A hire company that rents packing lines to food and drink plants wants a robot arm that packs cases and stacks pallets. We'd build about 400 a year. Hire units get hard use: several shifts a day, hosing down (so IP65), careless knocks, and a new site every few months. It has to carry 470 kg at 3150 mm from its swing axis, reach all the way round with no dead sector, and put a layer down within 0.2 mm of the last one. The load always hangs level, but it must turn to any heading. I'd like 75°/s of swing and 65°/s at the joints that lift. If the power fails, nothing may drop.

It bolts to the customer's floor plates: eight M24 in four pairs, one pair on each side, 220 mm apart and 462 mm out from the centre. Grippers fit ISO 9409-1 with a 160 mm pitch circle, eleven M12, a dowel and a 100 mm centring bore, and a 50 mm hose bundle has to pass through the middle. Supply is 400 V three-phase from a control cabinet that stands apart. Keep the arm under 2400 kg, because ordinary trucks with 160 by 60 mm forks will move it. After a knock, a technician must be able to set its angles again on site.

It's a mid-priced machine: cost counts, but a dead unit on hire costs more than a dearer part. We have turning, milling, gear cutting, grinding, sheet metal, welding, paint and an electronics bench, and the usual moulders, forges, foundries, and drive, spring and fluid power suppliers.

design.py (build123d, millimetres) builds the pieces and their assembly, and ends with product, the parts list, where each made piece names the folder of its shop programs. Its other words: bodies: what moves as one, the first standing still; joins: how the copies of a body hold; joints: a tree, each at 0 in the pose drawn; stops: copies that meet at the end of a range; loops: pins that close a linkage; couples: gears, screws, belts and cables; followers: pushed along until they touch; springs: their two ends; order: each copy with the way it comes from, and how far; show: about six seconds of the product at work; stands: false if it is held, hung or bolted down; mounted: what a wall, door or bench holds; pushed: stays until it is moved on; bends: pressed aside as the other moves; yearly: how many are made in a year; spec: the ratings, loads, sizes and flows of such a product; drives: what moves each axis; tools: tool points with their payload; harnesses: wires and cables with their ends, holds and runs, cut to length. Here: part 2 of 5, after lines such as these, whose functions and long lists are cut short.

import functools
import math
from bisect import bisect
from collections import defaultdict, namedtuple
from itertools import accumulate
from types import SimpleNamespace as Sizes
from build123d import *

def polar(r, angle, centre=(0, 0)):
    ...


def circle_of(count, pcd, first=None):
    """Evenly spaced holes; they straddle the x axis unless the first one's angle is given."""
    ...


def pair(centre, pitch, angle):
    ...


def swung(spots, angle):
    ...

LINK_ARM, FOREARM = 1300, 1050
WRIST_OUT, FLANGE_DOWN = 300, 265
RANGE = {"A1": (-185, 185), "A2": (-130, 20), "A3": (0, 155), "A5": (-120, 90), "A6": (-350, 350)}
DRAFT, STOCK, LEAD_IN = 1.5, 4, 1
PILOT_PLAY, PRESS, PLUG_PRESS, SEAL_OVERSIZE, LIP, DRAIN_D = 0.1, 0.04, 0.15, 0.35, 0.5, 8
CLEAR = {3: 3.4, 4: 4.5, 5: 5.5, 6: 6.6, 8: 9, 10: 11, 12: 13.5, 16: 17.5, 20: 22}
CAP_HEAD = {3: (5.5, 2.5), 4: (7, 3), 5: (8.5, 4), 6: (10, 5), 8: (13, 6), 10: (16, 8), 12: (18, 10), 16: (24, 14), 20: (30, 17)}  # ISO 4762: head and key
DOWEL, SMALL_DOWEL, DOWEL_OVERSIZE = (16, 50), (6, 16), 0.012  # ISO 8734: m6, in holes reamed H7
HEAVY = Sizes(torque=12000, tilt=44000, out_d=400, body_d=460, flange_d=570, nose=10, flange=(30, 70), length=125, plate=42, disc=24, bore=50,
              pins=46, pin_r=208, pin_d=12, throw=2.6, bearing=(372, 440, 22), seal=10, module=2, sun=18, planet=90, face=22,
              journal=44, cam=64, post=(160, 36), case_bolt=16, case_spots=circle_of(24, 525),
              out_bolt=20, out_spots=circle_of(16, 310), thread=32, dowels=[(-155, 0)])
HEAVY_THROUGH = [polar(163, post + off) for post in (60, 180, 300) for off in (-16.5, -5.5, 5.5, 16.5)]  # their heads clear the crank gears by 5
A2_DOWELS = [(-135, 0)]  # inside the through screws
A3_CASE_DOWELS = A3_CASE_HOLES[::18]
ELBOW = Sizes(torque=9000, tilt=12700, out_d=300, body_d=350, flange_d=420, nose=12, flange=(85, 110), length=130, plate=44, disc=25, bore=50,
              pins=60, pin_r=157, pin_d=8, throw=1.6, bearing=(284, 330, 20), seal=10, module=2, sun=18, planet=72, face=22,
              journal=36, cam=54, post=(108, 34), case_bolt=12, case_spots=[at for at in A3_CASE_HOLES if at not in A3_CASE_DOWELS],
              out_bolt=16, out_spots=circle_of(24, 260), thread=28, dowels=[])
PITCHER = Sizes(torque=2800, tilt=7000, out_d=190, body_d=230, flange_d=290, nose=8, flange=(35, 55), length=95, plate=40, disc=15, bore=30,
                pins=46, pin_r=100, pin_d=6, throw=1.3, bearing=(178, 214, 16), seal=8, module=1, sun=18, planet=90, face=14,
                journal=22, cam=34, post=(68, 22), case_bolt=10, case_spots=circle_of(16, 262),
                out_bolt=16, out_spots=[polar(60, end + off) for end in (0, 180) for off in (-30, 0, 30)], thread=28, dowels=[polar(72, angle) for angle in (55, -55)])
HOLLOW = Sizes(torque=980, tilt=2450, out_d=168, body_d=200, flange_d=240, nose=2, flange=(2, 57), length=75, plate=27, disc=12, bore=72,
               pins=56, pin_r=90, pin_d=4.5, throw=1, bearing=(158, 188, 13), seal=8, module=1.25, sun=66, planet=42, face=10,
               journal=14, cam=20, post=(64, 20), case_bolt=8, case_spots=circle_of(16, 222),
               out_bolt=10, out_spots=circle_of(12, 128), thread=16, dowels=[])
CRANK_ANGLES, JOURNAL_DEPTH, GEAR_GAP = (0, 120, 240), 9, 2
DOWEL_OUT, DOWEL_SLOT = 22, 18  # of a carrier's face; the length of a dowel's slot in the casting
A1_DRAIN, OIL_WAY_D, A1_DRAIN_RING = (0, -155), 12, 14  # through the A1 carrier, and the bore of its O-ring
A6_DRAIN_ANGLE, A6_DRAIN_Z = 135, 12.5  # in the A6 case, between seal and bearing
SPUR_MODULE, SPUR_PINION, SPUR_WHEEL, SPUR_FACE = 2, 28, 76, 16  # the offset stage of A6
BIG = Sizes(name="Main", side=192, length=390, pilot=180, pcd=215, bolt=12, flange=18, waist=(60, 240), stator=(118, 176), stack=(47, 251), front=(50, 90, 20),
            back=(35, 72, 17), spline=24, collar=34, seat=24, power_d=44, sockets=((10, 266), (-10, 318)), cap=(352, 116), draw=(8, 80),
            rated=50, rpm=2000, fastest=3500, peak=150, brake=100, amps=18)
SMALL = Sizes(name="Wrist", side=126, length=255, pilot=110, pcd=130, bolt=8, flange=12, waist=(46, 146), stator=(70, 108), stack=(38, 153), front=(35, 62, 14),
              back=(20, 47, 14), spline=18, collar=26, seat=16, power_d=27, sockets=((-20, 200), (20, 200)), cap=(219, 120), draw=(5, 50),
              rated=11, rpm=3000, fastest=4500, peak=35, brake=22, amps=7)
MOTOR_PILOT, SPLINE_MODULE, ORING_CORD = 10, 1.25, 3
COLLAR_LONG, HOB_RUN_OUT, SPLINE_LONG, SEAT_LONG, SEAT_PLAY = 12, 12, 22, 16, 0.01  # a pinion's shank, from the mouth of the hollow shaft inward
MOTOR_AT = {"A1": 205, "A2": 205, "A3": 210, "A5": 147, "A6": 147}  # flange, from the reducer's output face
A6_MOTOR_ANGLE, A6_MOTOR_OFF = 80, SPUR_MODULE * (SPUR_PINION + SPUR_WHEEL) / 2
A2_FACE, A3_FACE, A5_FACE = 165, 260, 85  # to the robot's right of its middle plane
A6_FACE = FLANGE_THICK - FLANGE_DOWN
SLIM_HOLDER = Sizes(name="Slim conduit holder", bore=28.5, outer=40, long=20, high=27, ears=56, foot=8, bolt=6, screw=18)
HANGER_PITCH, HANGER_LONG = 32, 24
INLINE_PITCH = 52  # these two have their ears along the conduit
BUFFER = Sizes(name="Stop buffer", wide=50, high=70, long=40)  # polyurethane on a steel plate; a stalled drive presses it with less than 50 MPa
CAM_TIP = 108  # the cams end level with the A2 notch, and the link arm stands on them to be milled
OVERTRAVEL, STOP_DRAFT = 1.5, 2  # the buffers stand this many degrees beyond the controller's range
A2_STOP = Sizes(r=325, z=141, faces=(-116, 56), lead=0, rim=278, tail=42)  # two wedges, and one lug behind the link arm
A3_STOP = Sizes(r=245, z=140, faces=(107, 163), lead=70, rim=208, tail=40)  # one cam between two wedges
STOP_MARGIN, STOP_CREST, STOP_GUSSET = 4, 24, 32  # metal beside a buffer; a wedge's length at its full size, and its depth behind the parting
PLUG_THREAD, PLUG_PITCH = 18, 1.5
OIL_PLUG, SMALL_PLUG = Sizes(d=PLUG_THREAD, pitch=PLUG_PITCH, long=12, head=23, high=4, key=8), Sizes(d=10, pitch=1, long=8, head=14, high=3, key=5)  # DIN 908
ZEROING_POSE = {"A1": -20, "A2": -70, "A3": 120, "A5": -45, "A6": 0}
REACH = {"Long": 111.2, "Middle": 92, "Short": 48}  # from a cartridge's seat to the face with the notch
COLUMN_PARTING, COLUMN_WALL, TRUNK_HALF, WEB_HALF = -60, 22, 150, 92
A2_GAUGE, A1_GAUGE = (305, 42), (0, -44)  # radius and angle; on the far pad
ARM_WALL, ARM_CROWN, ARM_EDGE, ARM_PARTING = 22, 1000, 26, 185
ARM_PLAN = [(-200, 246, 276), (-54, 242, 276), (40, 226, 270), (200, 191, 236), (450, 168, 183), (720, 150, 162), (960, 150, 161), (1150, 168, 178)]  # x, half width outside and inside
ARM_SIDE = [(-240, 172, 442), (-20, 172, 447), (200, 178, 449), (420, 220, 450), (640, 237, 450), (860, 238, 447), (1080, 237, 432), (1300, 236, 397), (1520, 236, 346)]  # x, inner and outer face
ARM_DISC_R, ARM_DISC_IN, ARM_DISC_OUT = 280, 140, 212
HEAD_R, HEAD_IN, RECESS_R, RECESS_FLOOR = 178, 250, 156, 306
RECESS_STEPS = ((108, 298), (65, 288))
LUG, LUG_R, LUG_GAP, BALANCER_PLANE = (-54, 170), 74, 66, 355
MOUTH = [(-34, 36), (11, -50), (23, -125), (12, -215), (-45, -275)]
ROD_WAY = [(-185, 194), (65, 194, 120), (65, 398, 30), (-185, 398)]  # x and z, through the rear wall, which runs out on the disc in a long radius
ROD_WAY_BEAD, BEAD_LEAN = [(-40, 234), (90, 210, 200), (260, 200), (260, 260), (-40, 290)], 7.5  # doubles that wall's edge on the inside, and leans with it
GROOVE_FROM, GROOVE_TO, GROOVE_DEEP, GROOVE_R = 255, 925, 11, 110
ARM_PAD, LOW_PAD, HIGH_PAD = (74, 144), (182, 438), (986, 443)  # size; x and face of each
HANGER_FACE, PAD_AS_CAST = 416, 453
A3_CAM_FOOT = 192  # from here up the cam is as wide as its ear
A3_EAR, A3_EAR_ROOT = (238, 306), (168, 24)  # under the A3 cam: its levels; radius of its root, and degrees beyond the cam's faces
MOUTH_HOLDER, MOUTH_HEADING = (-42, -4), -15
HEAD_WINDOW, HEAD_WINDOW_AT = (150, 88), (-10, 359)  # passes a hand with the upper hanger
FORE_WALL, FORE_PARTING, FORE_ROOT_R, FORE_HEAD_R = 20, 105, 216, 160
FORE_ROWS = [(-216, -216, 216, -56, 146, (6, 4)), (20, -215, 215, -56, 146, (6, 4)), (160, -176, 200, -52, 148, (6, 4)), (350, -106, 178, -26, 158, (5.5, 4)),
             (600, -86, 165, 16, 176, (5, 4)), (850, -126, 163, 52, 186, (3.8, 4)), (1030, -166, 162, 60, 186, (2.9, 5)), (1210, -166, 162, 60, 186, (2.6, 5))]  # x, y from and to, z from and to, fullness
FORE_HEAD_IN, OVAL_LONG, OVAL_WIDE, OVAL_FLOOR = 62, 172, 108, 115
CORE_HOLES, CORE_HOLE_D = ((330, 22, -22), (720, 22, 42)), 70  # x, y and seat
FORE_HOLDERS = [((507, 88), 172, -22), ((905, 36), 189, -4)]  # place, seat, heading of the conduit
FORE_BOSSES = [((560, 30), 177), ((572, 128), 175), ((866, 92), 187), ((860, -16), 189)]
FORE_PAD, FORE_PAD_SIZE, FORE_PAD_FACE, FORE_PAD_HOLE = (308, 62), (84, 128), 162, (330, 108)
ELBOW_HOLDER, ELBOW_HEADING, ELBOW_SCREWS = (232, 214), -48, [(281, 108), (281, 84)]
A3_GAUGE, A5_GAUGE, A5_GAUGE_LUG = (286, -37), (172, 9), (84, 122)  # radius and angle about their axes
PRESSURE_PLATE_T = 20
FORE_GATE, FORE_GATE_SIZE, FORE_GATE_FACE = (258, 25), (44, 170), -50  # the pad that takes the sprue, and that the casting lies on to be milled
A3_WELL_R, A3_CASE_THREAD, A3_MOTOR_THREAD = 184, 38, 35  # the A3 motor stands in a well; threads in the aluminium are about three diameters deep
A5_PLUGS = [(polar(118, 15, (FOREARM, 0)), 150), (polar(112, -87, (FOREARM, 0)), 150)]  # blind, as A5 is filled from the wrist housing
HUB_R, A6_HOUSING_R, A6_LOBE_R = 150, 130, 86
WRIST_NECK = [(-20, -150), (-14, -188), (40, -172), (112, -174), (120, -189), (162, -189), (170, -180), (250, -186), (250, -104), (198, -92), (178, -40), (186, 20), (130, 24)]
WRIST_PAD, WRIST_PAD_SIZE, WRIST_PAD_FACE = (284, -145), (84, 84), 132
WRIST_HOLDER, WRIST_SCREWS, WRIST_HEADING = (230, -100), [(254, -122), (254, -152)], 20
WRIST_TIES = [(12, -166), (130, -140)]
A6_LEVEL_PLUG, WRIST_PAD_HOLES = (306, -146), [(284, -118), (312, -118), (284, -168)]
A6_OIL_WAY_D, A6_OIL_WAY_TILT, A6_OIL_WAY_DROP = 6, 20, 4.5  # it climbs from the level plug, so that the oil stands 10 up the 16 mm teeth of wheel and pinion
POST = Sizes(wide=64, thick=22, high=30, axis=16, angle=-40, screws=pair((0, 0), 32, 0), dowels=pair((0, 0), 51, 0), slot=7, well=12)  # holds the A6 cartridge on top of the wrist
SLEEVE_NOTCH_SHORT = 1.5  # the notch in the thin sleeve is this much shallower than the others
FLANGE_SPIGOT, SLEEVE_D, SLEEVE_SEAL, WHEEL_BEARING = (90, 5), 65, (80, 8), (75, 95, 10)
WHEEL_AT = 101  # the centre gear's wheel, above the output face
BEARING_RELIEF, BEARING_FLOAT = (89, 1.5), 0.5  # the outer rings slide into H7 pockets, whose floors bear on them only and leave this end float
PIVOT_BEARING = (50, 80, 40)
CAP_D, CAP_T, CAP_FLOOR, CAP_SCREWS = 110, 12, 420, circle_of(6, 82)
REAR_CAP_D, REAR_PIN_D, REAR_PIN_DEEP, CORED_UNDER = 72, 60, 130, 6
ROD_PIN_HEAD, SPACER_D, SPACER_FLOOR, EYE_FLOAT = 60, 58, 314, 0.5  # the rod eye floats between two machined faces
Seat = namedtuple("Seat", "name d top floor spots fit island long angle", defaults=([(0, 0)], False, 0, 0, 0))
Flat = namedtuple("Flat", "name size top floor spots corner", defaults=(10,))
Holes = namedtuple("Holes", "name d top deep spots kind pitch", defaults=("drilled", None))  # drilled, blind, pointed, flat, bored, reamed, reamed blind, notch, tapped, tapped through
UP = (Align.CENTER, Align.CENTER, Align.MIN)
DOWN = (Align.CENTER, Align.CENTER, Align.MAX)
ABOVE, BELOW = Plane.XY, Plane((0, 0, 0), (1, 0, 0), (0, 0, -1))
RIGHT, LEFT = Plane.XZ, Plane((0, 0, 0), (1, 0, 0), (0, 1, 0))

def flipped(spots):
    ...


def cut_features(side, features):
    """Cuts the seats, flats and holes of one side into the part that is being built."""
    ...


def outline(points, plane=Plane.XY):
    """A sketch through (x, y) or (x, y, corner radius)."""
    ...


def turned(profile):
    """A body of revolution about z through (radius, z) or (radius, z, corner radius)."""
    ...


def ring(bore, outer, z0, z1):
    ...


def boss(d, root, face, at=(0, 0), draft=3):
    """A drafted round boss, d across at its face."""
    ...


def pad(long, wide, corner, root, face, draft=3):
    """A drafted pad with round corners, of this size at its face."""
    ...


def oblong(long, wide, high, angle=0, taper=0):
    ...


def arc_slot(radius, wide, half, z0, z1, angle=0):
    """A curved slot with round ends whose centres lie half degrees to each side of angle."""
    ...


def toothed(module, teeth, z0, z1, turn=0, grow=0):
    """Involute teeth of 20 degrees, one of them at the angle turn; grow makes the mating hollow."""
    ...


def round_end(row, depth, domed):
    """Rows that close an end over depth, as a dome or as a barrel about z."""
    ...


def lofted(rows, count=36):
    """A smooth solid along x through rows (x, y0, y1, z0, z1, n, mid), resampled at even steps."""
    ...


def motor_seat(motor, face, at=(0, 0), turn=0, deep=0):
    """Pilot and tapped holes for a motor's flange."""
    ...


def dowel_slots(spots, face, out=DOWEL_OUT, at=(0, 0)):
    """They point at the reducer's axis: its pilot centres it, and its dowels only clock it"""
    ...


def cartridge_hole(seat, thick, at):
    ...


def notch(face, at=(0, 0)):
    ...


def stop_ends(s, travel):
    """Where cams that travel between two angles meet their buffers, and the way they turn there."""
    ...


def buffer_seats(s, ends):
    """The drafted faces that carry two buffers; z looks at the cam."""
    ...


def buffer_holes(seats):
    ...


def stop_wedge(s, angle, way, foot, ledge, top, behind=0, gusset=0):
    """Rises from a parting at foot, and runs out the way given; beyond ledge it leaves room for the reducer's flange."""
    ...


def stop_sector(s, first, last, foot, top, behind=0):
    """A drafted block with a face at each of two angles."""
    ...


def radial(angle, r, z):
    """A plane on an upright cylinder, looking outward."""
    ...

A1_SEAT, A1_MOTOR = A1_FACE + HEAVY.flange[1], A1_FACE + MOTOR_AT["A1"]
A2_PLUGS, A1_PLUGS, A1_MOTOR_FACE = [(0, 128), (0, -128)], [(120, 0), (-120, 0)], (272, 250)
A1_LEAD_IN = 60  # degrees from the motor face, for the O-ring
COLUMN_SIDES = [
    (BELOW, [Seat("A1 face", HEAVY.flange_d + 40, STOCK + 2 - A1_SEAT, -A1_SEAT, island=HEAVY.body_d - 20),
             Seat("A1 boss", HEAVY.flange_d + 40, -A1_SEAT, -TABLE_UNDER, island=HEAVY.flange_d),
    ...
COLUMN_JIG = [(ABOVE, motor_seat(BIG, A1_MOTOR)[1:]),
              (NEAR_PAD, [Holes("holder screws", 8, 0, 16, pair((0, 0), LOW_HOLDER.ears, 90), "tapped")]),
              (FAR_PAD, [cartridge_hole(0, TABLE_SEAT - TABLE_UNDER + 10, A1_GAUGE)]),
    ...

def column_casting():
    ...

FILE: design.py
def make_column():
    with BuildPart() as column:
        add(column_casting())
        add(Pos(0, 0, A1_MOTOR) * oblong(*A1_MOTOR_FACE, 8), mode=Mode.SUBTRACT)
        add(boss(BIG.pilot, A1_MOTOR, A1_MOTOR - LEAD_IN * math.tan(math.radians(A1_LEAD_IN)), draft=90 - A1_LEAD_IN), mode=Mode.SUBTRACT)
        for side, features in COLUMN_SIDES + COLUMN_JIG:
            cut_features(side, features)
    return column.part


# ================================================================ link arm
ELBOW_AT = (LINK_ARM, 0)
A3_OUT_SPOTS = [(LINK_ARM + x, y) for x, y in ELBOW.out_spots]
EAR_CLAMP, CAM_CLAMP = polar(204, A3_STOP.faces[0] + 2, ELBOW_AT), polar(A2_STOP.r, A2_STOP.faces[0] + 2.5)
ROD_PIN_FOOT = 280
A2_NOTCH, A3_NOTCH = polar(A2_GAUGE[0], A2_GAUGE[1] + ZEROING_POSE["A2"]), polar(A3_GAUGE[0], A3_GAUGE[1] - ZEROING_POSE["A3"], ELBOW_AT)
ARM_NOTCHES, NOTCH_BOSS = [(A2_NOTCH, REACH["Short"] - COLUMN_PARTING), (A3_NOTCH, REACH["Middle"] + FORE_PARTING)], 28  # place and face
NOTCH_ROOTS = (204, 249)  # of their bosses, inside the wall
ARM_SIDES = [
    (BELOW, [Seat("A2 rim", 2 * ARM_DISC_R + 10, STOCK - ARM_DISC_IN, -ARM_DISC_IN, island=HEAVY.body_d - 20),
             Seat("A2 relief", HEAVY.body_d + 10, -ARM_DISC_IN, 7 - A2_FACE),
             Seat("A2 pilot", HEAVY.out_d, 7 - A2_FACE, -A2_FACE, fit=True),
             Seat("A3 relief", ELBOW.body_d + 30, 22 - HEAD_IN, -HEAD_IN, [ELBOW_AT]),
             Seat("A3 pilot", ELBOW.out_d, -HEAD_IN, -A3_FACE, [ELBOW_AT], True),
             *[f for (x, y), z in ARM_NOTCHES for f in (Seat("notch face", NOTCH_BOSS + 8, STOCK - z, -z, [(x, -y)]), notch(-z, (x, -y)))],
             Holes("A2 output screws", 20, -A2_FACE, 29, HEAVY_THROUGH, "tapped"), *dowel_slots(A2_DOWELS, -A2_FACE)]),
    (ABOVE, [Seat("A3 screw face", 2 * RECESS_R - 16, RECESS_FLOOR + STOCK + 1, RECESS_FLOOR, [ELBOW_AT], island=200),
             Seat("cap recess", CAP_D + 2, 450, CAP_FLOOR, [LUG]),
             Flat("lower pad", ARM_PAD, PAD_AS_CAST, LOW_PAD[1], [(LOW_PAD[0], 0)]),
             Flat("upper pad", (ARM_PAD[0] + 8, ARM_PAD[1] + 8), PAD_AS_CAST, HIGH_PAD[1], [(HIGH_PAD[0], 0)]),
             Holes("A3 output screws", CLEAR[16], RECESS_FLOOR, RECESS_FLOOR - A3_FACE, A3_OUT_SPOTS),
             Holes("rod pin", PIVOT_BEARING[0], CAP_FLOOR, CAP_FLOOR - ROD_PIN_FOOT + 4, [LUG], "bored"),
             Holes("spacer seat", SPACER_D, CAP_FLOOR, CAP_FLOOR - SPACER_FLOOR, [LUG], "bored"),
             Holes("rod pin's head", ROD_PIN_HEAD, CAP_FLOOR, CAP_FLOOR - BALANCER_PLANE - LUG_GAP / 2 + 2, [LUG], "bored"),
             Holes("holder screws", 8, ARM_DISC_OUT, 15, pair(MOUTH_HOLDER, INLINE_PITCH, MOUTH_HEADING), "tapped"),
             Holes("cap screws", 8, CAP_FLOOR, 16, [(LUG[0] + x, LUG[1] + y) for x, y in CAP_SCREWS], "tapped"),
             *[Holes("hanger screws", CLEAR[6], z - 7, z - 7 - HANGER_FACE, pair((x, 0), HANGER_PITCH, 90)) for x, z in (LOW_PAD, HIGH_PAD)],
             *[Holes("hanger screw heads", 11, z, 7, pair((x, 0), HANGER_PITCH, 90), "flat") for x, z in (LOW_PAD, HIGH_PAD)]])]
ARM_FIRST = [(BELOW, [Holes("clamping holes", DRAIN_D, -236, ARM_WALL + 4, pair((HIGH_PAD[0], 0), HANGER_PITCH, 90)),
                      Holes("clamping hole", DRAIN_D, -A3_EAR[0], A3_EAR[1] - A3_EAR[0], flipped([EAR_CLAMP])),
                      Holes("clamping hole", DRAIN_D, -CAM_TIP, ARM_PARTING - CAM_TIP, flipped([CAM_CLAMP]))])]


def arm_plan(column, z, wall):
    """The waisted outline at one level."""
    head = HEAD_R - wall + (10 if column == 2 else 0)
    with BuildSketch(Plane.XY.offset(z)) as plan:
        with BuildLine():
            for way in (1, -1):
                edge = [(row[0], way * (row[column] - wall)) for row in ARM_PLAN]
                Spline(*edge, (LINK_ARM, way * head), tangents=((1, 0), (1, 0)))
            ThreePointArc((LINK_ARM, head), (LINK_ARM + head, 0), (LINK_ARM, -head))
            Line(edge[0], (edge[0][0], -edge[0][1]))
        make_face()
    return plan.sketch.face()


@functools.cache
def arm_body(wall):
    """The waisted outline, cut to the crowned inner and outer faces, with rounded edges."""
    half = 320
    sag = half ** 2 / (2 * ARM_CROWN)
    with BuildPart() as body:
        for x, low, high in ARM_SIDE:
            with BuildSketch(Plane.YZ.offset(x)):
                with BuildLine():
                    top = ThreePointArc((-half, high - wall - sag), (0, high - wall), (half, high - wall - sag))
                    under = ThreePointArc((-half, low + wall + sag / 4), (0, low + wall), (half, low + wall + sag / 4))
                    Line(top @ 0, under @ 0)
                    Line(top @ 1, under @ 1)
                make_face()
        loft()
        loft([arm_plan(2, 140, wall), arm_plan(1, 470, wall)], ruled=True, mode=Mode.INTERSECT)
        fillet([e for e in body.edges() if e.bounding_box().size.X > 100], ARM_EDGE - wall / 2)
    return body.part


def a3_ear():
    """Ties the A3 cam into the head; it is solid through the hollow's corner."""
    (root, beyond), (first, last), outer = A3_EAR_ROOT, A3_STOP.faces, A3_STOP.r + BUFFER.wide / 2 + 2 * STOP_MARGIN
    tips = swung([(outer, A3_STOP.lead - 10)], first) + swung([(outer, 10 - A3_STOP.lead)], last)
    plan = [polar(root, first - beyond), *[(*tip, 8) for tip in tips], polar(root, last + beyond)]
    with BuildPart() as ear:
        extrude(-outline(plan, Plane.XY.offset(A3_EAR[0])), A3_EAR[0] - A3_CAM_FOOT, taper=STOP_DRAFT)
        add(boss(2 * (A3_STOP.r - STOP_MARGIN) - BUFFER.wide + 2, A3_CAM_FOOT, A3_EAR[0], draft=STOP_DRAFT), mode=Mode.SUBTRACT)
        extrude(outline(plan, Plane.XY.offset(A3_EAR[0])), A3_EAR[1] - A3_EAR[0], taper=STOP_DRAFT)
    return Pos(*ELBOW_AT) * ear.part


@functools.cache
def arm_skin():
    middle, half = (GROOVE_FROM + GROOVE_TO) / 2, (GROOVE_TO - GROOVE_FROM) / 2
    with BuildPart() as groove:
        with BuildSketch():
            with BuildLine():
                ends = GROOVE_R - GROOVE_DEEP * 1.44
                ThreePointArc((-1.2 * half, ends), (0, GROOVE_R), (1.2 * half, ends))
                Polyline((1.2 * half, ends), (1.2 * half, 0), (-1.2 * half, 0), (-1.2 * half, ends))
            make_face()
        revolve(axis=Axis.X)
    with BuildPart() as skin:
        add(arm_body(0))
        add(Pos(LUG[0] - LUG_R - 205, 0, 300) * Box(400, 700, 400, mode=Mode.PRIVATE), mode=Mode.SUBTRACT)
        add(Pos(middle, 0, 449 - GROOVE_DEEP + GROOVE_R) * Rot(0, 0.45, 0) * groove.part, mode=Mode.SUBTRACT)
        add(Pos(HIGH_PAD[0], 0) * pad(*ARM_PAD, 10, 425, PAD_AS_CAST))
        add(Pos(LOW_PAD[0], 0) * pad(ARM_PAD[0] - 1, ARM_PAD[1] - 1, 10, LOW_PAD[1], PAD_AS_CAST))
        add(a3_ear())
        add(Pos(*ELBOW_AT) * stop_sector(A3_STOP, *A3_STOP.faces, A3_EAR[0] + 4, CAM_TIP, A3_STOP.lead))
        add([boss(NOTCH_BOSS, root, z - STOCK, at) for (at, z), root in zip(ARM_NOTCHES, NOTCH_ROOTS)])
        add(Pos(*ELBOW_AT) * turned([(0, 220), (ELBOW.body_d / 2 + 11, 220), (ELBOW.body_d / 2 + 10, HEAD_IN - STOCK), (ELBOW.out_d / 2 - STOCK, HEAD_IN - STOCK),
                                     (ELBOW.out_d / 2 - STOCK - 1, A3_FACE - STOCK), (0, A3_FACE - STOCK)]), mode=Mode.SUBTRACT)
    return skin.part


@functools.cache
def arm_disc():
    with BuildPart() as disc:
        add(turned([(0, A2_FACE - 7 - STOCK), (HEAVY.body_d / 2 - 2, A2_FACE - 7 - STOCK), (HEAVY.body_d / 2, ARM_DISC_IN - STOCK), (ARM_DISC_R - 1.5, ARM_DISC_IN - STOCK),
                    (ARM_DISC_R, ARM_PARTING), (ARM_DISC_R - 0.5, 197, 8), (200, ARM_DISC_OUT, 100), (0, ARM_DISC_OUT)]))
        for angle, way in zip(A2_STOP.faces, (1, -1)):
            add(stop_wedge(A2_STOP, angle, way, ARM_PARTING, ARM_DISC_IN + 1, CAM_TIP))
    return disc.part


@functools.cache
def arm_room():
    """The hollow, the open mouth at the shoulder and the recess in the head."""
    cheeks = BALANCER_PLANE - LUG_GAP / 2, BALANCER_PLANE + LUG_GAP / 2
    (outer_r, outer_z), (inner_r, inner_z) = RECESS_STEPS
    with BuildPart() as room:
        add(arm_body(ARM_WALL))
        add(Pos(*ELBOW_AT) * ring(0, 2 * (RECESS_R + 24), 100, 500), mode=Mode.SUBTRACT)
        add(a3_ear(), mode=Mode.SUBTRACT)
        add(Pos(590, 0) * pad(880, 70, 30, 440, HANGER_FACE, 30), mode=Mode.SUBTRACT)  # rib behind groove and pads
        extrude(outline(ROD_WAY_BEAD, Plane.XY.offset(ARM_PARTING)), 260, (0, *polar(1, 90 + BEAD_LEAN)), mode=Mode.SUBTRACT)
        with BuildSketch(Plane.XY.offset(120)):
            with BuildLine():
                lug = ThreePointArc(polar(LUG_R, 110, LUG), polar(LUG_R, 170, LUG), polar(LUG_R, 235, LUG))
                lip = Spline(lug @ 1, *MOUTH, tangents=(lug % 1, (-1, -0.6)))
                Polyline(lip @ 1, (-100, -310), (-300, -310), (-300, 310), (-40, 310), (-40, 258), lug @ 0)
            make_face()
        extrude(amount=380)
        extrude(outline(ROD_WAY, Plane.XZ.offset(-250)), 90, both=True)  # way for the piston rod
        add(boss(2 * LUG_R - 10, 434, cheeks[1], LUG), mode=Mode.SUBTRACT)
        add(Pos(*ELBOW_AT) * turned([(0, inner_z), (inner_r - 2, inner_z, 5), (inner_r, outer_z), (outer_r - 2, outer_z, 5), (outer_r, RECESS_FLOOR + STOCK),
                                     (RECESS_R - 2, RECESS_FLOOR + STOCK, 5), (RECESS_R + 4, 470), (0, 470)]))
        with BuildSketch(Plane.YZ.offset(LINK_ARM - 240)):
            with Locations(HEAD_WINDOW_AT):
                RectangleRounded(*HEAD_WINDOW, 30)
        extrude(amount=130)
    return room.part


@functools.cache
def arm_fittings():
    """The shoulder disc with the boss under the rod eye."""
    with BuildPart() as fittings:
        add(arm_disc())
        add(boss(86, 195, BALANCER_PLANE - LUG_GAP / 2, LUG, 4))
        add(boss(PIVOT_BEARING[0] - CORED_UNDER, BALANCER_PLANE, ARM_PARTING + 5, LUG, 0), mode=Mode.SUBTRACT)
    return fittings.part


@functools.cache
def arm_casting():
    with BuildPart() as casting:
        add(arm_skin())
        add(arm_room(), mode=Mode.SUBTRACT)
        add(arm_fittings())
    return casting.part


def make_link_arm():
    with BuildPart() as arm:
        add(arm_casting())
        for side, features in ARM_FIRST + ARM_SIDES:
            cut_features(side, features)
    return arm.part


# ================================================================ forearm
WRIST_AT = (FOREARM, 0)
A3_SEAT, A3_MOTOR = A3_FACE - ELBOW.flange[1], MOTOR_AT["A3"] - A3_FACE
A3_PLUGS, A3_WALL = [(0, 122), (0, -122)], 46
A3_ENDS = stop_ends(A3_STOP, RANGE["A3"])
A3_BUFFERS, A3_DOWEL_OUT = buffer_seats(A3_STOP, A3_ENDS), DOWEL[1] + ELBOW.flange[0] - ELBOW.flange[1]
A5_OUT_SPOTS = [(FOREARM + x, y) for x, y in PITCHER.out_spots]
A3_CARTRIDGE, A3_CARTRIDGE_LUG, A5_CARTRIDGE = polar(*A3_GAUGE), A3_SEAT - 2, polar(*A5_GAUGE, WRIST_AT)
FORE_SIDES = [
    (ABOVE, [Seat("A3 face", ELBOW.flange_d + 10, A3_SEAT + STOCK + 1, A3_SEAT, island=ELBOW.body_d - 30),
             Seat("A3 pilot", ELBOW.body_d, A3_SEAT, A3_FACE - ELBOW.length - 2, fit=True, island=ELBOW.body_d - 50),
             Seat("pinion room", 80, A3_WALL - A3_MOTOR + 1, MOTOR_PILOT - A3_MOTOR),
             Seat("A5 screw face", OVAL_WIDE - 4, OVAL_FLOOR + STOCK + 1, OVAL_FLOOR, [WRIST_AT], long=OVAL_LONG - 4),
             Flat("bracket pad", (FORE_PAD_SIZE[0] + 8, FORE_PAD_SIZE[1] + 8), FORE_PAD_FACE + STOCK, FORE_PAD_FACE, [FORE_PAD]),
             *[Seat("plug seat", 34, 180, z, [at]) for at, z in A5_PLUGS],
             Holes("A3 case screws", 12, A3_SEAT, A3_CASE_THREAD, ELBOW.case_spots, "tapped"),
             *dowel_slots(A3_CASE_DOWELS, A3_SEAT, A3_DOWEL_OUT),
             Holes("A5 output screws", CLEAR[16], OVAL_FLOOR, OVAL_FLOOR - A5_FACE + 2, A5_OUT_SPOTS),
             *[Holes("accessory hole", 10, z, 12, [at], "tapped") for at, z in FORE_BOSSES],
             Holes("pad holes", 8, FORE_PAD_FACE, 16, [*ELBOW_SCREWS, FORE_PAD_HOLE], "tapped"),
             *[Holes("holder screws", 6, z, 14, pair(at, SLIM_HOLDER.ears, heading + 90), "tapped") for at, z, heading in FORE_HOLDERS],
             *[Holes("plug", PLUG_THREAD, z, 16, [at], "tapped", PLUG_PITCH) for at, z in A5_PLUGS]]),
    (BELOW, [Seat("A3 motor face", 274, A3_MOTOR + STOCK, A3_MOTOR), *motor_seat(BIG, A3_MOTOR, deep=A3_MOTOR_THREAD),
             Flat("sprue pad", (FORE_GATE_SIZE[0] + 8, FORE_GATE_SIZE[1] + 8), STOCK + 1 - FORE_GATE_FACE, -FORE_GATE_FACE, flipped([FORE_GATE])),
             Seat("A5 face", 2 * FORE_HEAD_R + 4, 12 - FORE_HEAD_IN, -FORE_HEAD_IN, [WRIST_AT]),
             Seat("A5 relief", PITCHER.body_d + 8, -FORE_HEAD_IN, 6 - A5_FACE, [WRIST_AT]),
             Seat("A5 pilot", PITCHER.out_d, 6 - A5_FACE, -A5_FACE, [WRIST_AT], True),
             *[Seat("core plug seat", CORE_HOLE_D + 14, 22 - z, -z, [(x, -y)]) for x, y, z in CORE_HOLES],
             *[Seat("core hole", CORE_HOLE_D, -z, -z - 26, [(x, -y)], True) for x, y, z in CORE_HOLES],
             *dowel_slots(PITCHER.dowels, -A5_FACE, at=WRIST_AT),
             Holes("oil plugs", PLUG_THREAD, A3_MOTOR, A3_WALL + 2, A3_PLUGS, "tapped through", PLUG_PITCH)])]
FORE_JIG = [*buffer_holes(A3_BUFFERS),
            (ABOVE, [cartridge_hole(A3_CARTRIDGE_LUG, A3_CARTRIDGE_LUG - FORE_PARTING, A3_CARTRIDGE),
                     cartridge_hole(A5_GAUGE_LUG[1], A5_GAUGE_LUG[1] - A5_GAUGE_LUG[0], A5_CARTRIDGE)])]


def a3_lug(angle, way):
    return stop_wedge(A3_STOP, angle, way, FORE_PARTING, A3_SEAT - 3, A3_STOP.z + BUFFER.high / 2 + 2, BUFFER.long - A3_STOP.lead, STOP_GUSSET)

@functools.cache
def fore_skin():
    rows = [(*r, FORE_PARTING) for r in FORE_ROWS]
    with BuildPart() as skin:
        add(lofted(round_end(rows[0], FORE_ROOT_R, False) + rows[1:-1] + round_end(rows[-1], -FORE_HEAD_R, True)[::-1], 44))
        add(boss(ELBOW.flange_d, FORE_PARTING + 2, A3_SEAT + STOCK, draft=DRAFT))
        add(Rot(0, 0, A3_ENDS[1][0]) * Pos(A3_STOP.r, -A3_STOP.lead) * pad(BUFFER.wide + 4, 130, 3, 160, FORE_PARTING - 1), mode=Mode.SUBTRACT)  # room for the lower buffer
        add(Rot(0, 0, A3_ENDS[1][0] - 20) * Pos(A3_STOP.r, 0) * pad(BUFFER.wide + 6, 70, 3, 160, FORE_PARTING - 1, 1), mode=Mode.SUBTRACT)  # and for the cam
        for angle, way in A3_ENDS:
            add(a3_lug(angle, way))
        add(turned([(0, -A3_MOTOR - STOCK), (A3_WELL_R, -A3_MOTOR - STOCK, 12), (A3_WELL_R + 2, 0, 20), (A3_WELL_R + 82, -80), (0, -80)]), mode=Mode.SUBTRACT)
        add(a3_room(), mode=Mode.SUBTRACT)
        add(Pos(*FORE_GATE) * pad(*FORE_GATE_SIZE, 20, -30, FORE_GATE_FACE - STOCK))
        add(Pos(*A3_CARTRIDGE) * Rot(0, 0, -68) * Pos(-16, -14) * pad(60, 56, 13, FORE_PARTING, A3_CARTRIDGE_LUG))
        for face in A5_GAUGE_LUG:
            add(Pos(*A5_CARTRIDGE) * Rot(0, 0, 12) * Pos(-15, 0) * pad(58, 28, 13, FORE_PARTING, face))
        add(Pos(*FORE_PAD) * pad(*FORE_PAD_SIZE, 22, 125, FORE_PAD_FACE + STOCK))
        for at, z, heading in FORE_HOLDERS:
            add(Pos(*at) * Rot(0, 0, heading) * pad(24, 72, 11, z - 26, z))
        for at, z in FORE_BOSSES:
            add(boss(30, z - 30, z, at))
        add(Pos(FOREARM, 0, OVAL_FLOOR + STOCK) * oblong(OVAL_LONG, OVAL_WIDE, 90, taper=-6), mode=Mode.SUBTRACT)
        add(boss(PITCHER.body_d - 4, 40, A5_FACE - 6 - STOCK, WRIST_AT), mode=Mode.SUBTRACT)
    return skin.part


def core_holes():
    return [boss(CORE_HOLE_D - 2 * STOCK - 4, z + 40, z - 60, (x, y), DRAFT) for x, y, z in CORE_HOLES]


def a3_room():
    spigot, floor = ELBOW.body_d / 2 - STOCK, A3_WALL - A3_MOTOR
    return turned([(0, A3_SEAT + 10), (spigot + 1, A3_SEAT + 10), (spigot - 1, floor - 10, 8), (140, floor), (0, floor)])


@functools.cache
def fore_room():
    rows = [(x, y0 + FORE_WALL, y1 - FORE_WALL, z0 + FORE_WALL, z1 - FORE_WALL, n, FORE_PARTING - 9) for x, y0, y1, z0, z1, n in FORE_ROWS[1:]]
    with BuildPart() as room:
        add(lofted(rows[:-1] + round_end((rows[-1][0] - FORE_WALL + 4, *rows[-1][1:]), FORE_WALL - FORE_HEAD_R, True)[::-1], 30))
        add(turned([(0, -80), (298, -80), (210, 8, 40), (210, 90), (222, 160), (0, 160)]), mode=Mode.SUBTRACT)
        Box(240, 500, 400, mode=Mode.SUBTRACT)
        add(boss(3 * FORE_WALL, -40, 160, polar(FORE_ROOT_R, A3_ENDS[1][0] - 10), 0.5), mode=Mode.SUBTRACT)
        add(Pos(*WRIST_AT) * turned([(0, 40), (190, 40), (150, A5_FACE + 18), (0, A5_FACE + 18)]), mode=Mode.SUBTRACT)
        add(Pos(FOREARM, 0, A5_FACE) * oblong(OVAL_LONG + 32, OVAL_WIDE + 36, 100), mode=Mode.SUBTRACT)
        add([boss(30, A5_FACE, 180, at, 1) for at, _ in A5_PLUGS], mode=Mode.SUBTRACT)
        add(core_holes())
    return room.solids().sort_by(SortBy.VOLUME)[-1]


@functools.cache
def fore_casting():
    with BuildPart() as casting:
        add(fore_skin())
        add(fore_room(), mode=Mode.SUBTRACT)
    return casting.part


def make_forearm():
    with BuildPart() as forearm:
        add(fore_casting())
        for side, features in FORE_SIDES + FORE_JIG:
            cut_features(side, features)
    return forearm.part


PRESSURE_PLATE = (OVAL_LONG - 6, OVAL_WIDE - 6)


def make_pressure_plate():
    """Spreads the preload of the A5 screws over the aluminium."""
    with BuildPart() as plate:
        with BuildSketch():
            SlotOverall(*PRESSURE_PLATE)
            with Locations(*PITCHER.out_spots):
                Circle(CLEAR[PITCHER.out_bolt] / 2, mode=Mode.SUBTRACT)
        extrude(amount=PRESSURE_PLATE_T)
    return plate.part


# ================================================================ wrist housing
A5_SEAT, A5_MOTOR = A5_FACE - PITCHER.flange[1], MOTOR_AT["A5"] - A5_FACE
A6_SEAT, A6_TOP = A6_FACE + HOLLOW.flange[1], A6_FACE + MOTOR_AT["A6"]
A6_AT = (WRIST_OUT, 0)
A6_MOTOR = polar(A6_MOTOR_OFF, A6_MOTOR_ANGLE, A6_AT)
A6_ROOF = A6_FACE + WHEEL_AT + SPUR_FACE + 3
WRIST_PLUGS, A6_PLUG = [(0, 86), (0, -86)], polar(68, 8, A6_AT)
A5_NOTCH, A5_NOTCH_FACE = polar(A5_GAUGE[0], A5_GAUGE[1] + ZEROING_POSE["A5"]), A5_GAUGE_LUG[1] - REACH["Middle"]
SLEEVE_NOTCH_R = SLEEVE_D / 2 + SLEEVE_NOTCH_SHORT
POST_SEAT = Plane(Pos(*polar(SLEEVE_NOTCH_R + REACH["Short"] - POST.thick / 2, POST.angle, A6_AT), A6_TOP) * Rot(0, 0, POST.angle + 90))
A6_OIL_WAY = Plane(RIGHT.location * Pos(*A6_LEVEL_PLUG, WRIST_PAD_FACE) * Pos(0, -A6_OIL_WAY_DROP) * Rot(A6_OIL_WAY_TILT, 0, 0))
WRIST_JIG = [(RIGHT, [Holes("tie holes", DRAIN_D, A5_SEAT, 56, WRIST_TIES), notch(A5_NOTCH_FACE, A5_NOTCH)]),
             (A6_OIL_WAY, [Holes("oil level way", A6_OIL_WAY_D, -18, 39, [(0, 0)])]),
             (POST_SEAT, [Holes("post screws", 6, 0, 14, POST.screws, "tapped"), Holes("post dowels", SMALL_DOWEL[0], 0, SMALL_DOWEL[1] / 2 + 1, POST.dowels, "reamed blind")])]
A6_CLAMPS = [polar(HOLLOW.flange_d / 2 - 9, a, A6_AT) for a in (0, 157.5, -157.5)]  # hold the casting on the mill
WRIST_SIDES = [
    (RIGHT, [Seat("A5 face", 2 * HUB_R + 8, A5_SEAT + STOCK + 1, A5_SEAT, island=PITCHER.body_d - 30),
             Seat("A5 pilot", PITCHER.body_d, A5_SEAT, A5_FACE - PITCHER.length - 2, fit=True, island=PITCHER.body_d - 50),
             Flat("bracket pad", (WRIST_PAD_SIZE[0] + 14, WRIST_PAD_SIZE[1] + 24), WRIST_PAD_FACE + STOCK, WRIST_PAD_FACE, [WRIST_PAD]),
             Seat("notch face", NOTCH_BOSS + 8, A5_NOTCH_FACE + STOCK, A5_NOTCH_FACE, [A5_NOTCH]),
             Holes("A5 case screws", 10, A5_SEAT, 24, PITCHER.case_spots, "tapped"),
             Holes("oil level plug", PLUG_THREAD, WRIST_PAD_FACE, 15, [A6_LEVEL_PLUG], "tapped", PLUG_PITCH),
             Holes("pad holes", 8, WRIST_PAD_FACE, 12, WRIST_SCREWS + WRIST_PAD_HOLES, "tapped")]),
    (LEFT, [Seat("A5 motor face", 230, A5_MOTOR + STOCK, A5_MOTOR, island=50), *motor_seat(SMALL, A5_MOTOR),
            Holes("oil plugs", PLUG_THREAD, A5_MOTOR, 30, WRIST_PLUGS, "tapped through", PLUG_PITCH)]),
    (BELOW, [Seat("A6 face", 2 * A6_HOUSING_R + 10, 2 * STOCK - A6_SEAT, -A6_SEAT, [A6_AT], island=HOLLOW.body_d - 30),
             Flat("lobe face", (210, 130), 2 * STOCK - A6_SEAT, -A6_SEAT, flipped([(A6_MOTOR[0], A6_HOUSING_R)])),
             Seat("A6 pilot", HOLLOW.body_d, -A6_SEAT, -A6_SEAT - 34, [A6_AT], True, island=HOLLOW.body_d - 50),
             Seat("wheel room", 166, -A6_SEAT - 34, -A6_ROOF, [A6_AT]),
             Holes("wheel bearing", WHEEL_BEARING[1], -A6_ROOF, WHEEL_BEARING[2], [A6_AT], "bored"),
             Seat("bearing relief", BEARING_RELIEF[0], -A6_ROOF - WHEEL_BEARING[2], -A6_ROOF - WHEEL_BEARING[2] - BEARING_RELIEF[1], [A6_AT]),
             Holes("A6 case screws", 8, -A6_SEAT, 18, [(WRIST_OUT + x, y) for x, y in HOLLOW.case_spots], "tapped"),
             Holes("clamping holes", CLEAR[8], -A6_SEAT, A6_TOP - A6_SEAT + 8, flipped(A6_CLAMPS))]),
    (ABOVE, [Flat("top face", (190, 160), A6_TOP + 7.5, A6_TOP, [A6_AT]), Flat("top face, near side", (270, 84), A6_TOP + 6, A6_TOP, [(WRIST_OUT, -94)]),
             Flat("top face, far side", (260, 144), A6_TOP + 6, A6_TOP, [(WRIST_OUT + 5, 124)]),
             *motor_seat(SMALL, A6_TOP, A6_MOTOR, A6_MOTOR_ANGLE),
             Seat("pinion room", 66, A6_TOP - MOTOR_PILOT - 1, A6_FACE + WHEEL_AT - 5, [A6_MOTOR]),
             Seat("sleeve passage", SLEEVE_D + 7, A6_TOP, A6_ROOF, [A6_AT]),
             Holes("sleeve seal", SLEEVE_SEAL[0], A6_TOP, SLEEVE_SEAL[1] + 1, [A6_AT], "bored"),
             Holes("oil plug", PLUG_THREAD, A6_TOP, A6_TOP - A6_ROOF, [A6_PLUG], "tapped through", PLUG_PITCH)])]


@functools.cache
def wrist_skin():
    spread = math.degrees(math.acos((A6_HOUSING_R - A6_LOBE_R) / A6_MOTOR_OFF))
    neck = outline([(*p, 10) for p in WRIST_NECK] + [(0, 0)], Plane.XZ)
    with BuildPart() as skin:
        with BuildSketch(Plane.XY.offset(A6_SEAT - 20)):
            with BuildLine():
                drum = ThreePointArc(*[polar(A6_HOUSING_R, A6_MOTOR_ANGLE + a, A6_AT) for a in (spread, 180, -spread)])
                lobe = ThreePointArc(*[polar(A6_LOBE_R, A6_MOTOR_ANGLE + a, A6_MOTOR) for a in (spread, 0, -spread)])
                Line(drum @ 0, lobe @ 0)
                Line(drum @ 1, lobe @ 1)
            make_face()
        extrude(amount=A6_TOP - A6_SEAT + 40)
        drafted = [(0, A6_SEAT - 5.5), (200, A6_SEAT - 1.5), (200, A6_TOP + 1.5), (0, A6_TOP + 5.5), (-200, A6_TOP + 1.5), (-200, A6_SEAT - 1.5)]
        extrude(outline(drafted, Plane.YZ), 500, mode=Mode.INTERSECT)
        add(LEFT * turned([(0, -A5_SEAT - STOCK), (HUB_R - 1, -A5_SEAT - STOCK), (HUB_R, 0), (HUB_R - 1, 26, 20), (108, A5_MOTOR + STOCK), (0, A5_MOTOR + STOCK)]))
        extrude(neck, A5_SEAT - 3, taper=2)
        extrude(-neck, 24, taper=2)
        add(RIGHT * boss(NOTCH_BOSS, 20, A5_NOTCH_FACE + STOCK, A5_NOTCH))
        add(RIGHT * (Pos(*WRIST_PAD) * pad(*WRIST_PAD_SIZE, 8, 105, WRIST_PAD_FACE + STOCK, DRAFT)))
    return skin.part


@functools.cache
def wrist_rooms():
    spigot, a6 = PITCHER.body_d / 2 - STOCK, HOLLOW.body_d / 2 - STOCK
    a5_room = LEFT * turned([(0, -A5_SEAT - 40), (spigot, -A5_SEAT - 40), (spigot, -A5_SEAT - STOCK), (spigot - 3, 34, 6), (36, 34), (34, A5_MOTOR + 40), (0, A5_MOTOR + 40)])
    a6_room = Pos(*A6_AT) * turned([(0, A6_SEAT - 60), (a6, A6_SEAT - 60), (a6, A6_SEAT + 30), (79, A6_SEAT + 30), (79, A6_ROOF - STOCK), (32, A6_ROOF - STOCK),
                                    (32, A6_TOP + 50), (0, A6_TOP + 50)])
    return a5_room, a6_room + Pos(*A6_MOTOR) * turned([(0, A6_SEAT + 27), (54, A6_SEAT + 27, 8), (54, A6_ROOF - STOCK, 8), (0, A6_ROOF - STOCK)])


@functools.cache
def wrist_casting():
    with BuildPart() as casting:
        add(wrist_skin())
        add(wrist_rooms(), mode=Mode.SUBTRACT)
    return casting.part


def make_wrist_housing():
    with BuildPart() as wrist:
        add(wrist_casting())
        for side, features in WRIST_SIDES + WRIST_JIG:
            cut_features(side, features)
    return wrist.part


# ================================================================ bought cycloidal reducers
# Each runs in an oil bath, shut in by its output seal, an O-ring on its case, and the motor's O-ring and shaft seal.
# The carriers of A2 and A6 are open to the oil, and have an O-ring in their face as well.
GROOVE, CASE_RING_AT, FACE_RINGS = (4, 2.4), 10, {"A2": 365, "A6": 100}  # an O-ring groove's width and depth; behind the flange; bores
BACK_UP = 1.4  # a PTFE ring of this width lies on the dry side of each O-ring that holds the counterbalance's oil


def groove_ends(z, backed=0):
    """The flanks of the groove for an O-ring at z; backed: the side, +1 or -1, that has room for a back-up ring."""
    return [z + side * (GROOVE[0] / 2 + BACK_UP * (side == backed)) for side in (-1, 1)]


def groove_at(r, z, backed=0):
    """An O-ring groove in a profile that runs toward +z."""
    (near, far), root = groove_ends(z, backed), r - GROOVE[1]
    return [(r, near), (root, near), (root, far), (r, far)]


def crank_r(g):
    return g.module * (g.sun + g.planet) / 2


def disc_levels(g):
    return g.plate + 1, g.plate + g.disc + 2


def hold_level(g):
    return g.plate + 2 * g.disc + 3


def ratio_of(g):
    return 1 + g.pins * g.planet / g.sun


A6_DRAIN = (radial(A6_DRAIN_ANGLE, HOLLOW.flange_d / 2 - 1, A6_DRAIN_Z),
            [Seat("plug seat", SMALL_PLUG.head + 2, 1, 0), Holes("oil drain", 5, 0, 27, [(0, 0)]), Holes("drain plug", SMALL_PLUG.d, 0, 10, [(0, 0)], "tapped", SMALL_PLUG.pitch)])


def make_reducer_case(g, tapped=False):
    """The pin ring, with its mounting flange."""
    body, flange, seat, (front, back) = g.body_d / 2 - PILOT_PLAY / 2, g.flange_d / 2, g.bearing[1] / 2, g.flange
    nose = [(body, g.nose), (body, front)] if front > g.nose else []
    with BuildPart() as case:
        add(turned([(seat, g.nose), *nose, (flange - 2, front), (flange, front + 2), (flange, back), (body, back), *groove_at(body, back + CASE_RING_AT),
                    (body, g.length - LEAD_IN), (body - LEAD_IN, g.length), (seat, g.length), (seat, hold_level(g)), (g.pin_r, hold_level(g)), (g.pin_r, g.plate), (seat, g.plate)]))
        with Locations(*[(*at, g.plate) for at in circle_of(g.pins, 2 * g.pin_r, 90)]):
            Cylinder(g.pin_d / 2, hold_level(g) - g.plate, align=UP)
        with Locations(*[(*at, front) for at in g.case_spots]):
            Cylinder((g.case_bolt if tapped else CLEAR[g.case_bolt]) / 2, back - front, align=UP, mode=Mode.SUBTRACT)
        if g is ELBOW:
            with Locations(*[(*at, front) for at in A3_CASE_DOWELS]):
                Cylinder(DOWEL[0] / 2, back - front, align=UP, mode=Mode.SUBTRACT)
        if g is HOLLOW:
            cut_features(*A6_DRAIN)
    return case.part


def make_reducer_carrier(g, through=False):
    """Output flange and hold flange, joined by three posts that pass through the discs."""
    out, seat, wide, hold = g.out_d / 2 - PILOT_PLAY / 2, g.bearing[0] / 2 - 0.03, g.bearing[2] + 0.03, hold_level(g)
    with BuildPart() as carrier:
        add(turned([(0, 0), (out - LEAD_IN, 0), (out, LEAD_IN), (out, g.plate - wide), (seat, g.plate - wide), (seat, g.plate), (0, g.plate)]))
        add([arc_slot(*g.post, 18, g.plate, hold, a + 60) for a in CRANK_ANGLES])
        add(turned([(g.bore / 2, hold), (seat, hold), (seat, hold + wide), (out, hold + wide), (out, g.length), (g.bore / 2, g.length)]))
        with Locations(*[(*polar(crank_r(g), a), g.plate - JOURNAL_DEPTH) for a in CRANK_ANGLES]):
            Cylinder(g.journal / 2, g.length, align=UP, mode=Mode.SUBTRACT)
        with Locations(*(HEAVY_THROUGH if through else g.out_spots)):
            Cylinder((CLEAR[g.out_bolt] if through else g.out_bolt) / 2, g.length if through else g.thread, align=UP, mode=Mode.SUBTRACT)
        for at in A2_DOWELS if through else g.dowels:
            add(Pos(*at) * ring(0, DOWEL[0], 0, DOWEL[1] - DOWEL_OUT), mode=Mode.SUBTRACT)
        if g is HEAVY and not through:
            with Locations(A1_DRAIN):
                Cylinder(OIL_WAY_D / 2, g.plate, align=UP, mode=Mode.SUBTRACT)
                Cylinder(A1_DRAIN_RING / 2 + ORING_CORD, GROOVE[1], align=UP, mode=Mode.SUBTRACT)
        if through or g is HOLLOW:
            middle = FACE_RINGS["A2" if through else "A6"] + ORING_CORD
            add(ring(middle - GROOVE[0], middle + GROOVE[0], 0, GROOVE[1]), mode=Mode.SUBTRACT)
        if g is HOLLOW:
            Cylinder(g.bore / 2, g.length, align=UP, mode=Mode.SUBTRACT)
            Cylinder(FLANGE_SPIGOT[0] / 2, FLANGE_SPIGOT[1] + 1, align=UP, mode=Mode.SUBTRACT)
            with Locations((0, 0, g.length)):
                Cylinder(WHEEL_BEARING[1] / 2, WHEEL_BEARING[2] + BEARING_FLOAT, align=DOWN, mode=Mode.SUBTRACT)
                Cylinder(BEARING_RELIEF[0] / 2, WHEEL_BEARING[2] + BEARING_FLOAT + BEARING_RELIEF[1], align=DOWN, mode=Mode.SUBTRACT)
    return carrier.part


def make_cycloid_disc(g):
    """One lobe fewer than the case has pins; its eccentric points along y, so the second disc is the first turned over."""
    count, rim = 8 * (g.pins - 1), []
    for k in range(count):
        t = 90 + 360 * k / count
        pin, throw = Vector(polar(g.pin_r, t)), Vector(polar(g.throw, 90 + g.pins * (t - 90)))
        rim.append(pin - throw - (pin - throw * g.pins).normalized() * (g.pin_d / 2 + 0.15))
    with BuildPart() as disc:
        with BuildSketch():
            make_face([Edge.make_three_point_arc(rim[k - 1], rim[k], rim[k + 1]) for k in range(0, count, 2)])
            Circle(g.bore / 2, mode=Mode.SUBTRACT)
            with Locations(*[polar(crank_r(g), a) for a in CRANK_ANGLES]):
                Circle(g.cam / 2, mode=Mode.SUBTRACT)
        extrude(amount=g.disc / 2, both=True)
        add([arc_slot(g.post[0], g.post[1] + 2 * g.throw + 2, 18, -g.disc, g.disc, a + 60) for a in CRANK_ANGLES], mode=Mode.SUBTRACT)
    return disc.part


def make_crankshaft(g):
    gear = g.length + GEAR_GAP
    with BuildPart() as crank:
        add(ring(0, g.journal - 0.08, g.plate - JOURNAL_DEPTH + 0.05, gear))
        for way, z in zip((1, -1), disc_levels(g)):
            add(Pos(0, way * g.throw) * ring(0, g.cam - 0.08, z, z + g.disc + (0.95 if way < 0 else 0)))
        add(toothed(g.module, g.planet, gear, gear + g.face, 180 / g.planet))
    return crank.part


def make_bearing(bore, outer, wide):
    """Inner and outer ring with the sealed row between them."""
    a, b, lip = bore / 2, outer / 2, (outer - bore) / 7
    return turned([(a + 0.5, 0), (a + lip, 0), (a + lip, 1), (b - lip, 1), (b - lip, 0), (b - 0.5, 0), (b, 0.5), (b, wide - 0.5), (b - 0.5, wide),
                   (b - lip, wide), (b - lip, wide - 1), (a + lip, wide - 1), (a + lip, wide), (a + 0.5, wide), (a, wide - 0.5), (a, 0.5)])


def make_bearing_ring(sizes, outer):
    """One ring of a bearing that turns; the inner one carries the rolling row."""
    a, b, wide = sizes[0] / 2, sizes[1] / 2, sizes[2]
    third = (b - a) / 3
    if outer:
        return turned([(b - third, 0), (b - 0.6, 0), (b, 0.6), (b, wide - 0.6), (b - 0.6, wide), (b - third, wide),
                       (b - third, 0.8 * wide), (b - 0.7 * third, 0.8 * wide), (b - 0.7 * third, 0.2 * wide), (b - third, 0.2 * wide)])
    row, z0, z1 = b - 0.7 * third - 0.03, 0.2 * wide + 0.03, 0.8 * wide - 0.03
    return turned([(a, 0.6), (a + 0.6, 0), (a + third, 0), (a + third, z0), (row, z0), (row, z1), (a + third, z1), (a + third, wide), (a + 0.6, wide), (a, wide - 0.6)])


def make_lip_seal(bore, outer, wide):
    a, b = bore / 2, outer / 2
    return turned([(a + 1, 0), (b, 0), (b, wide), (b - 2, wide), (b - 2, 2), (a + 3, 2), (a + 3, wide - 1), (a + 1, wide - 1),
                   (a - LIP, wide - 1.5), (a - LIP, wide - 4), (a + 1, wide - 4.5)])


def make_cup_seal(bore, outer, wide):
    a, b = bore / 2, outer / 2
    return turned([(a + 0.3, 0), (b - 0.3, 0), (b + LIP, wide - 2), (b + LIP, wide), (b - 1.5, wide), ((a + b) / 2, wide / 2),
                   (a + 1.5, wide), (a - LIP, wide), (a - LIP, wide - 2)])


# ================================================================ bought servo motors with brake and resolver
def motor_levels(m):
    """Where the rear bearing, the brake and the resolver begin."""
    bearing = m.stack[1] + m.side // 10 + 2
    brake = bearing + m.back[2] + 4
    return bearing, brake, brake + m.side // 4 + 4


def make_motor_housing(m):
    bearing, brake, resolver = motor_levels(m)
    room, pilot, (cap, cap_side) = m.stator[1] / 2, m.pilot / 2 - PILOT_PLAY / 2, m.cap
    groove = m.pilot / 2 - ORING_CORD * 0.8
    with BuildPart() as housing:
        with BuildSketch():
            RectangleRounded(m.side, m.side, m.side / 8)
        extrude(amount=m.flange)
        for z0, z1, less in ((m.flange, m.waist[0], 2), (*m.waist, 6), (m.waist[1], cap, 2)):
            with BuildSketch(Plane.XY.offset(z0)) as frame:
                Rectangle(m.side - less, m.side - less)
                chamfer(frame.vertices(), m.side / 6)
                with Locations(*circle_of(4, m.pcd)):
                    Circle(m.bolt * 1.1, mode=Mode.SUBTRACT)
            extrude(amount=z1 - z0)
        with BuildSketch(Plane.XY.offset(cap)) as lid:
            Rectangle(cap_side, cap_side)
            chamfer(lid.vertices(), cap_side * 0.35)
            fillet(lid.vertices(), cap_side / 6)
        extrude(amount=m.length - cap)
        fillet(housing.edges().group_by(Axis.Z)[-1], cap_side / 9)
        add(turned([(0, -MOTOR_PILOT), (pilot - LEAD_IN, -MOTOR_PILOT), (pilot, LEAD_IN - MOTOR_PILOT), (pilot, -7), (groove, -7), (groove, -3), (pilot, -3), (pilot, 0), (0, 0)]))
        with Locations(*circle_of(4, m.pcd)):
            Cylinder(CLEAR[m.bolt] / 2, m.flange, align=UP, mode=Mode.SUBTRACT)
        add(turned([(0, -MOTOR_PILOT), (m.front[0] / 2 + 9, -MOTOR_PILOT), (m.front[0] / 2 + 9, -2), (m.front[0] / 2 + 6, -2), (m.front[0] / 2 + 6, 6), (m.front[1] / 2, 6),
                    (m.front[1] / 2, 6 + m.front[2]), (room, 6 + m.front[2]), (room, bearing), (m.back[1] / 2, bearing), (m.back[1] / 2, brake - 4),
                    (m.back[0] / 2 + 6, brake - 4), (m.back[0] / 2 + 6, brake), (room - 6, brake), (room - 6, resolver), (room / 2, resolver),
                    (room / 2, m.length - 6), (0, m.length - 6)]), mode=Mode.SUBTRACT)
    return housing.part


def make_stator(m):
    (a, b), (z0, z1), head = (d / 2 for d in m.stator), m.stack, m.side // 10
    return turned([(a, z0), (a + 2, z0), (a + 2, z0 - head, 5), (b - 5, z0 - head, 5), (b - 5, z0), (b, z0), (b, z1), (b - 5, z1),
                   (b - 5, z1 + head, 5), (a + 2, z1 + head, 5), (a + 2, z1), (a, z1)])


COLLAR_END = COLLAR_LONG - MOTOR_PILOT
SPLINE_END = COLLAR_END + HOB_RUN_OUT + SPLINE_LONG
ROTOR_FLOOR = SPLINE_END + SEAT_LONG  # of the hollow shaft, where its centre thread begins


def make_rotor(m):
    bearing, _, resolver = motor_levels(m)
    front, back, magnets, shoulder = m.front[0] / 2 - 0.03, m.back[0] / 2 - 0.03, m.stator[0] / 2 - 1, 6.03 + m.front[2]
    with BuildPart() as rotor:
        add(turned([(0, -MOTOR_PILOT), (front, -MOTOR_PILOT), (front, shoulder), (front + 3, shoulder), (front + 3, m.stack[0]), (magnets, m.stack[0]),
                    (magnets, m.stack[1]), (back + 3, m.stack[1]), (back + 3, bearing - 0.03), (back, bearing - 0.03), (back, resolver + 22), (0, resolver + 22)]))
        add(ring(0, m.collar, -MOTOR_PILOT, COLLAR_END + HOB_RUN_OUT), mode=Mode.SUBTRACT)
        add(toothed(SPLINE_MODULE, m.spline, COLLAR_END, SPLINE_END + 1, grow=0.2), mode=Mode.SUBTRACT)
        add(ring(0, m.seat, 0, ROTOR_FLOOR), mode=Mode.SUBTRACT)
        add(ring(0, m.draw[0], 0, ROTOR_FLOOR + 2.5 * m.draw[0]), mode=Mode.SUBTRACT)
    return rotor.part


def make_brake(m):
    a, b, long = m.back[0] / 2 + 0.2, m.stator[1] / 2 - 6, m.side // 4
    return turned([(a, 0), (b, 0), (b, 5), (b - 10, 5), (b - 10, 10), (b, 10), (b, long), (a + 6, long), (a + 6, 10), (a, 10)])


def make_resolver(m):
    return ring(m.back[0] + 0.6, m.stator[1] / 2, 0, 20)


def socket_reach(d):
    """Height of an angled socket's axis, and how far its mouth stands from its foot's centre."""
    return round(d * 0.7), round(d * 0.9)


def make_motor_socket(d):
    """An angled circular socket that can be turned on its foot; the plug comes out along x."""
    high, out = socket_reach(d)
    with BuildPart() as socket:
        add(pad(d + 2, d + 2, 4, 0, 4, 0))
        add(turned([(0, 4), (d / 2 - 1, 4), (d / 2 - 1, high + d / 2 - 3, d / 4), (0, high + d / 2 - 3)]))
        add(Plane.YZ * (Pos(0, high) * ring(0, d - 4, 0, out)))
    return socket.part


def make_o_ring(bore, cord):
    with BuildPart() as o_ring:
        Torus((bore + cord) / 2, cord / 2)
    return o_ring.part


# ================================================================ input pinions and the A6 centre gear
def draw_screw_at(m):
    """Where the head of the screw bears that draws a pinion into its rotor."""
    d, long = m.draw
    return ROTOR_FLOOR + math.ceil(1.5 * d) - long


def pinion_sizes(axis):
    """z is measured from the motor's flange."""
    g, m = {"A1": (HEAVY, BIG), "A5": (PITCHER, SMALL), "A6": (HOLLOW, SMALL)}[axis]
    module, teeth, start, face = (SPUR_MODULE, SPUR_PINION, WHEEL_AT, SPUR_FACE) if g is HOLLOW else (g.module, g.sun, g.length + GEAR_GAP, g.face)
    nose = start - 1 - MOTOR_AT[axis]
    neck = math.floor(min(module * (teeth - 2.5), SPLINE_MODULE * (m.spline - 2.5)) - 0.3)
    return Sizes(module=module, teeth=teeth, nose=nose, heel=nose + face + 2, tip=module * (teeth + 2), neck=neck, spline=m.spline,
                 spline_tip=SPLINE_MODULE * (m.spline + 2), spline_from=SPLINE_END - SPLINE_LONG, spline_to=SPLINE_END, collar=m.collar - SEAT_PLAY,
                 seat=m.seat - SEAT_PLAY, end=ROTOR_FLOOR, hole=CLEAR[m.draw[0]], well=CAP_HEAD[m.draw[0]][0] + 1, head=draw_screw_at(m))


def make_pinion(axis):
    """A ground collar and a ground seat, one on each side of the spline, centre it in the rotor; its draw screw pulls its ground end onto the floor of the bore."""
    p = pinion_sizes(axis)
    with BuildPart() as pinion:
        add(turned([(0, p.heel), (p.neck / 2, p.heel), (p.neck / 2, p.spline_to), (p.seat / 2, p.spline_to), (p.seat / 2, p.end - LEAD_IN),
                    (p.seat / 2 - LEAD_IN, p.end), (0, p.end)]))
        add(turned([(0, -MOTOR_PILOT), (p.collar / 2, -MOTOR_PILOT), (p.collar / 2, COLLAR_END - LEAD_IN), (p.collar / 2 - LEAD_IN / 2, COLLAR_END), (0, COLLAR_END)]))
        add(toothed(p.module, p.teeth, p.nose, p.heel))
        add(toothed(SPLINE_MODULE, p.spline, p.spline_from, p.spline_to))
        add(turned([(0, p.nose), (p.well / 2, p.nose), (p.well / 2, p.head), (p.hole / 2, p.head), (p.hole / 2, p.end), (0, p.end)]), mode=Mode.SUBTRACT)
    return pinion.part


CENTRE_GEAR = Sizes(foot=HOLLOW.length - WHEEL_BEARING[2], sun_from=HOLLOW.length + GEAR_GAP - 1, shoulder=WHEEL_AT + SPUR_FACE + 3, hub=78, bore=SLEEVE_D + 2)
KEY = Sizes(wide=4, long=16, chamfer=0.2, floor=36.5, roof=40.8, at=WHEEL_AT + 9)  # DIN 6885 A 4 x 4 x 16
KEYSEAT = Plane((KEY.floor, 0, KEY.at), (0, 0, 1), (1, 0, 0))


def make_centre_gear():
    """The sun, free at both ends for the hob. It and its wheel are hobbed from tempered steel, and only their teeth are hardened, by induction, so that they stay round."""
    c, seat, hub = CENTRE_GEAR, (WHEEL_BEARING[0] + PRESS / 2) / 2, (CENTRE_GEAR.hub + PRESS) / 2
    top = c.shoulder + WHEEL_BEARING[2]
    with BuildPart() as gear:
        add(turned([(0, c.foot), (seat - 0.5, c.foot), (seat, c.foot + 0.5), (seat, HOLLOW.length), (hub, HOLLOW.length), (hub, c.shoulder),
                    (seat, c.shoulder), (seat, top - 0.5), (seat - 0.5, top), (0, top)]))
        add(toothed(HOLLOW.module, HOLLOW.sun, c.sun_from, WHEEL_AT))
        Cylinder(c.bore / 2, top, align=UP, mode=Mode.SUBTRACT)
        add(KEYSEAT * oblong(KEY.long, KEY.wide, KEY.wide), mode=Mode.SUBTRACT)
    return gear.part
